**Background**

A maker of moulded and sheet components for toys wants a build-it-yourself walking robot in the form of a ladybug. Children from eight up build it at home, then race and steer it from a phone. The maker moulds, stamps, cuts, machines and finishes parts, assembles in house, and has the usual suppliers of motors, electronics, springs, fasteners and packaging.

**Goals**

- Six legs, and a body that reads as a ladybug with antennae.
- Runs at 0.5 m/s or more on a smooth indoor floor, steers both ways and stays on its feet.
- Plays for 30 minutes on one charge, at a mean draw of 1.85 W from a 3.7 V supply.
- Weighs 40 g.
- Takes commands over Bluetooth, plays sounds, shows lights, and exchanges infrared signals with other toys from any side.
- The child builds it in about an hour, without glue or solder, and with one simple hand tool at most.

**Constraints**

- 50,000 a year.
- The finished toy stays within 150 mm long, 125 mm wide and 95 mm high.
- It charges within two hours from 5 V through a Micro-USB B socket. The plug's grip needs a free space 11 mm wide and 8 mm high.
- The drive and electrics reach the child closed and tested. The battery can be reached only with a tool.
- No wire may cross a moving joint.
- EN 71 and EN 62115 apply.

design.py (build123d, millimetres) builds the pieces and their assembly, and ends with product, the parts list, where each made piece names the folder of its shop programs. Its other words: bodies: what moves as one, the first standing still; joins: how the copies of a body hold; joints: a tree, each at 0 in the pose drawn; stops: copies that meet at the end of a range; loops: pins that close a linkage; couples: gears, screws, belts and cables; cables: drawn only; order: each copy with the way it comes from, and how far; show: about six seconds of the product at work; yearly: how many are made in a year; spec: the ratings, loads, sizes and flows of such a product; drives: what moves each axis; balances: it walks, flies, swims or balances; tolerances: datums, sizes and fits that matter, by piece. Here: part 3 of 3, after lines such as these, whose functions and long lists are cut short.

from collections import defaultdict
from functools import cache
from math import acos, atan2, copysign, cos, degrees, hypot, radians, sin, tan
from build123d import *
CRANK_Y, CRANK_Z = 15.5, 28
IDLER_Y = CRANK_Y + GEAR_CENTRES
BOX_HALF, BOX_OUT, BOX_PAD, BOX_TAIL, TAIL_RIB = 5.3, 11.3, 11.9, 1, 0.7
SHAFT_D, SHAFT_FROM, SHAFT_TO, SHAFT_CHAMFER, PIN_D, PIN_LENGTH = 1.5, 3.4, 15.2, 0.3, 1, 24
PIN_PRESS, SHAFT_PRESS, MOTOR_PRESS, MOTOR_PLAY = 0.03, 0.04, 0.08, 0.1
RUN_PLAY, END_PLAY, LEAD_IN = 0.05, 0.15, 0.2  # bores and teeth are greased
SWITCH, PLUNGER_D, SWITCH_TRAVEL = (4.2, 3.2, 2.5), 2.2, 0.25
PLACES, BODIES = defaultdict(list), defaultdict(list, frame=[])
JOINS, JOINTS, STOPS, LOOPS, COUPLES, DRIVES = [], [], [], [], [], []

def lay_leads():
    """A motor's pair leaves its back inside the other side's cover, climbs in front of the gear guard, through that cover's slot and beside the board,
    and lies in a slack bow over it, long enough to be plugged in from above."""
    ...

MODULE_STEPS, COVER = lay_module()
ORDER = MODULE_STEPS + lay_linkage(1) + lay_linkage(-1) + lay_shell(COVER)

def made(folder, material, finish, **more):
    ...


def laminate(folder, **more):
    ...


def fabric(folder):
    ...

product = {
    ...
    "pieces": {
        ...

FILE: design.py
        "Power button": made("power_button", "ABS", "#1b1b1d plastic"),
        "Clear cover": made("clear_cover", "PP", "clear"),
        **{name: laminate(name.lower().replace(" ", "_")) for name in (
            "Anchor skin", "Upper link skin", "Knee skin", "Lower link skin", "End plate skin", "Drive plate",
            "Hip plate skin", "Hanger skin", "Knuckle skin", "Wall skin", "Right ankle", "Left ankle")},
        **{name: laminate(name.lower().replace(" ", "_"), flexible=True) for name in ("Beam skin", "Stiffener", "Tie rod", "Right blade", "Left blade")},
        **{name: fabric(name.lower().replace(" ", "_")) for name in PLACES if name.endswith(" hinge")},
        "Short rivet": made("short_rivet", "PA6", "black plastic", flexible=True),
        "Long rivet": made("long_rivet", "PA6", "black plastic", flexible=True),
        "Shell": made("shell", "PP", "#e8442a plastic", flexible=True),
        "Face": made("face", "PP", "#1b1718 plastic", flexible=True),  # natural sheet under black print, which leaves eyes and mouth clear for the lamps and the light sensor
    },
    "bodies": dict(BODIES),
    "joins": JOINS,
    "joints": JOINTS,
    "stops": STOPS,
    "loops": LOOPS,
    "couples": COUPLES,
    "drives": DRIVES,
    "balances": True,
    # Rails: 5 V, 0.23 A from the micro USB socket to the charger; 3.7 V from the cell (2.5 A lasting; plug J2, fuse F1) to the motor driver and the speaker:
    # 0.8 A with both cranks at their rated torque, 2.2 A at the most, and 0.5 A as the mean of play, in which the motors run a little over half of the time;
    # 3.3 V, 60 mA from the regulator to the radio with its controller, the sensors, the two lamps (10 mA each) and the six infrared emitters
    # (15 mA each for a third of a burst, so 30 mA together in the mean). The cell's yellow lead is its thermistor's, and goes to the charger.
    # Right motor: bridge A of U3, plug J3. Left motor: bridge B, plug J4. Speaker: Q1, plug J5. Each has a red and a black lead.
    # U3 interlocks its bridges and holds each motor to 1 A, the peak torque. The controller reads both shunts and stops a motor that draws over 0.7 A for 0.3 s.
    # The inertial, light and infrared sensors and the power switch are on the board. The button pulls U3's sleep pin low by itself, which cuts both drives;
    # the controller then keeps it low and sleeps. After a reset by its watchdog the pin is low too. There is no encoder, and no brake but the shorted bridge.
    "cables": lay_leads(),
    "order": ORDER,
    "show": [{"move": {"power button": SWITCH_TRAVEL}, "seconds": 0.2}, {"move": {"power button": 0}, "seconds": 0.2}, {"light": True, "seconds": 0.3},
             {"move": {"right crank": 1080, "left crank": 1080}, "seconds": 3.5, "steady": True},
             {"move": {"right crank": 1800, "left crank": 360}, "seconds": 2, "steady": True}],
    "tolerances": {"Gearbox core": {"features": [{"at": [y, z, BOX_HALF / 2], "d": bore, "position": 0.09} for y, z, bore in (
        (CRANK_Y, 0, SHAFT_D + RUN_PLAY), (IDLER_Y, 0, PIN_D - PIN_PRESS))]}},
    "spec": {"grams": 40, "volts": 3.7, "watts": 1.85, "run_hours": 0.5,
             "loads": [{"joint": drive["joint"], "newton_metres": drive["peak"]} for drive in DRIVES]},
}
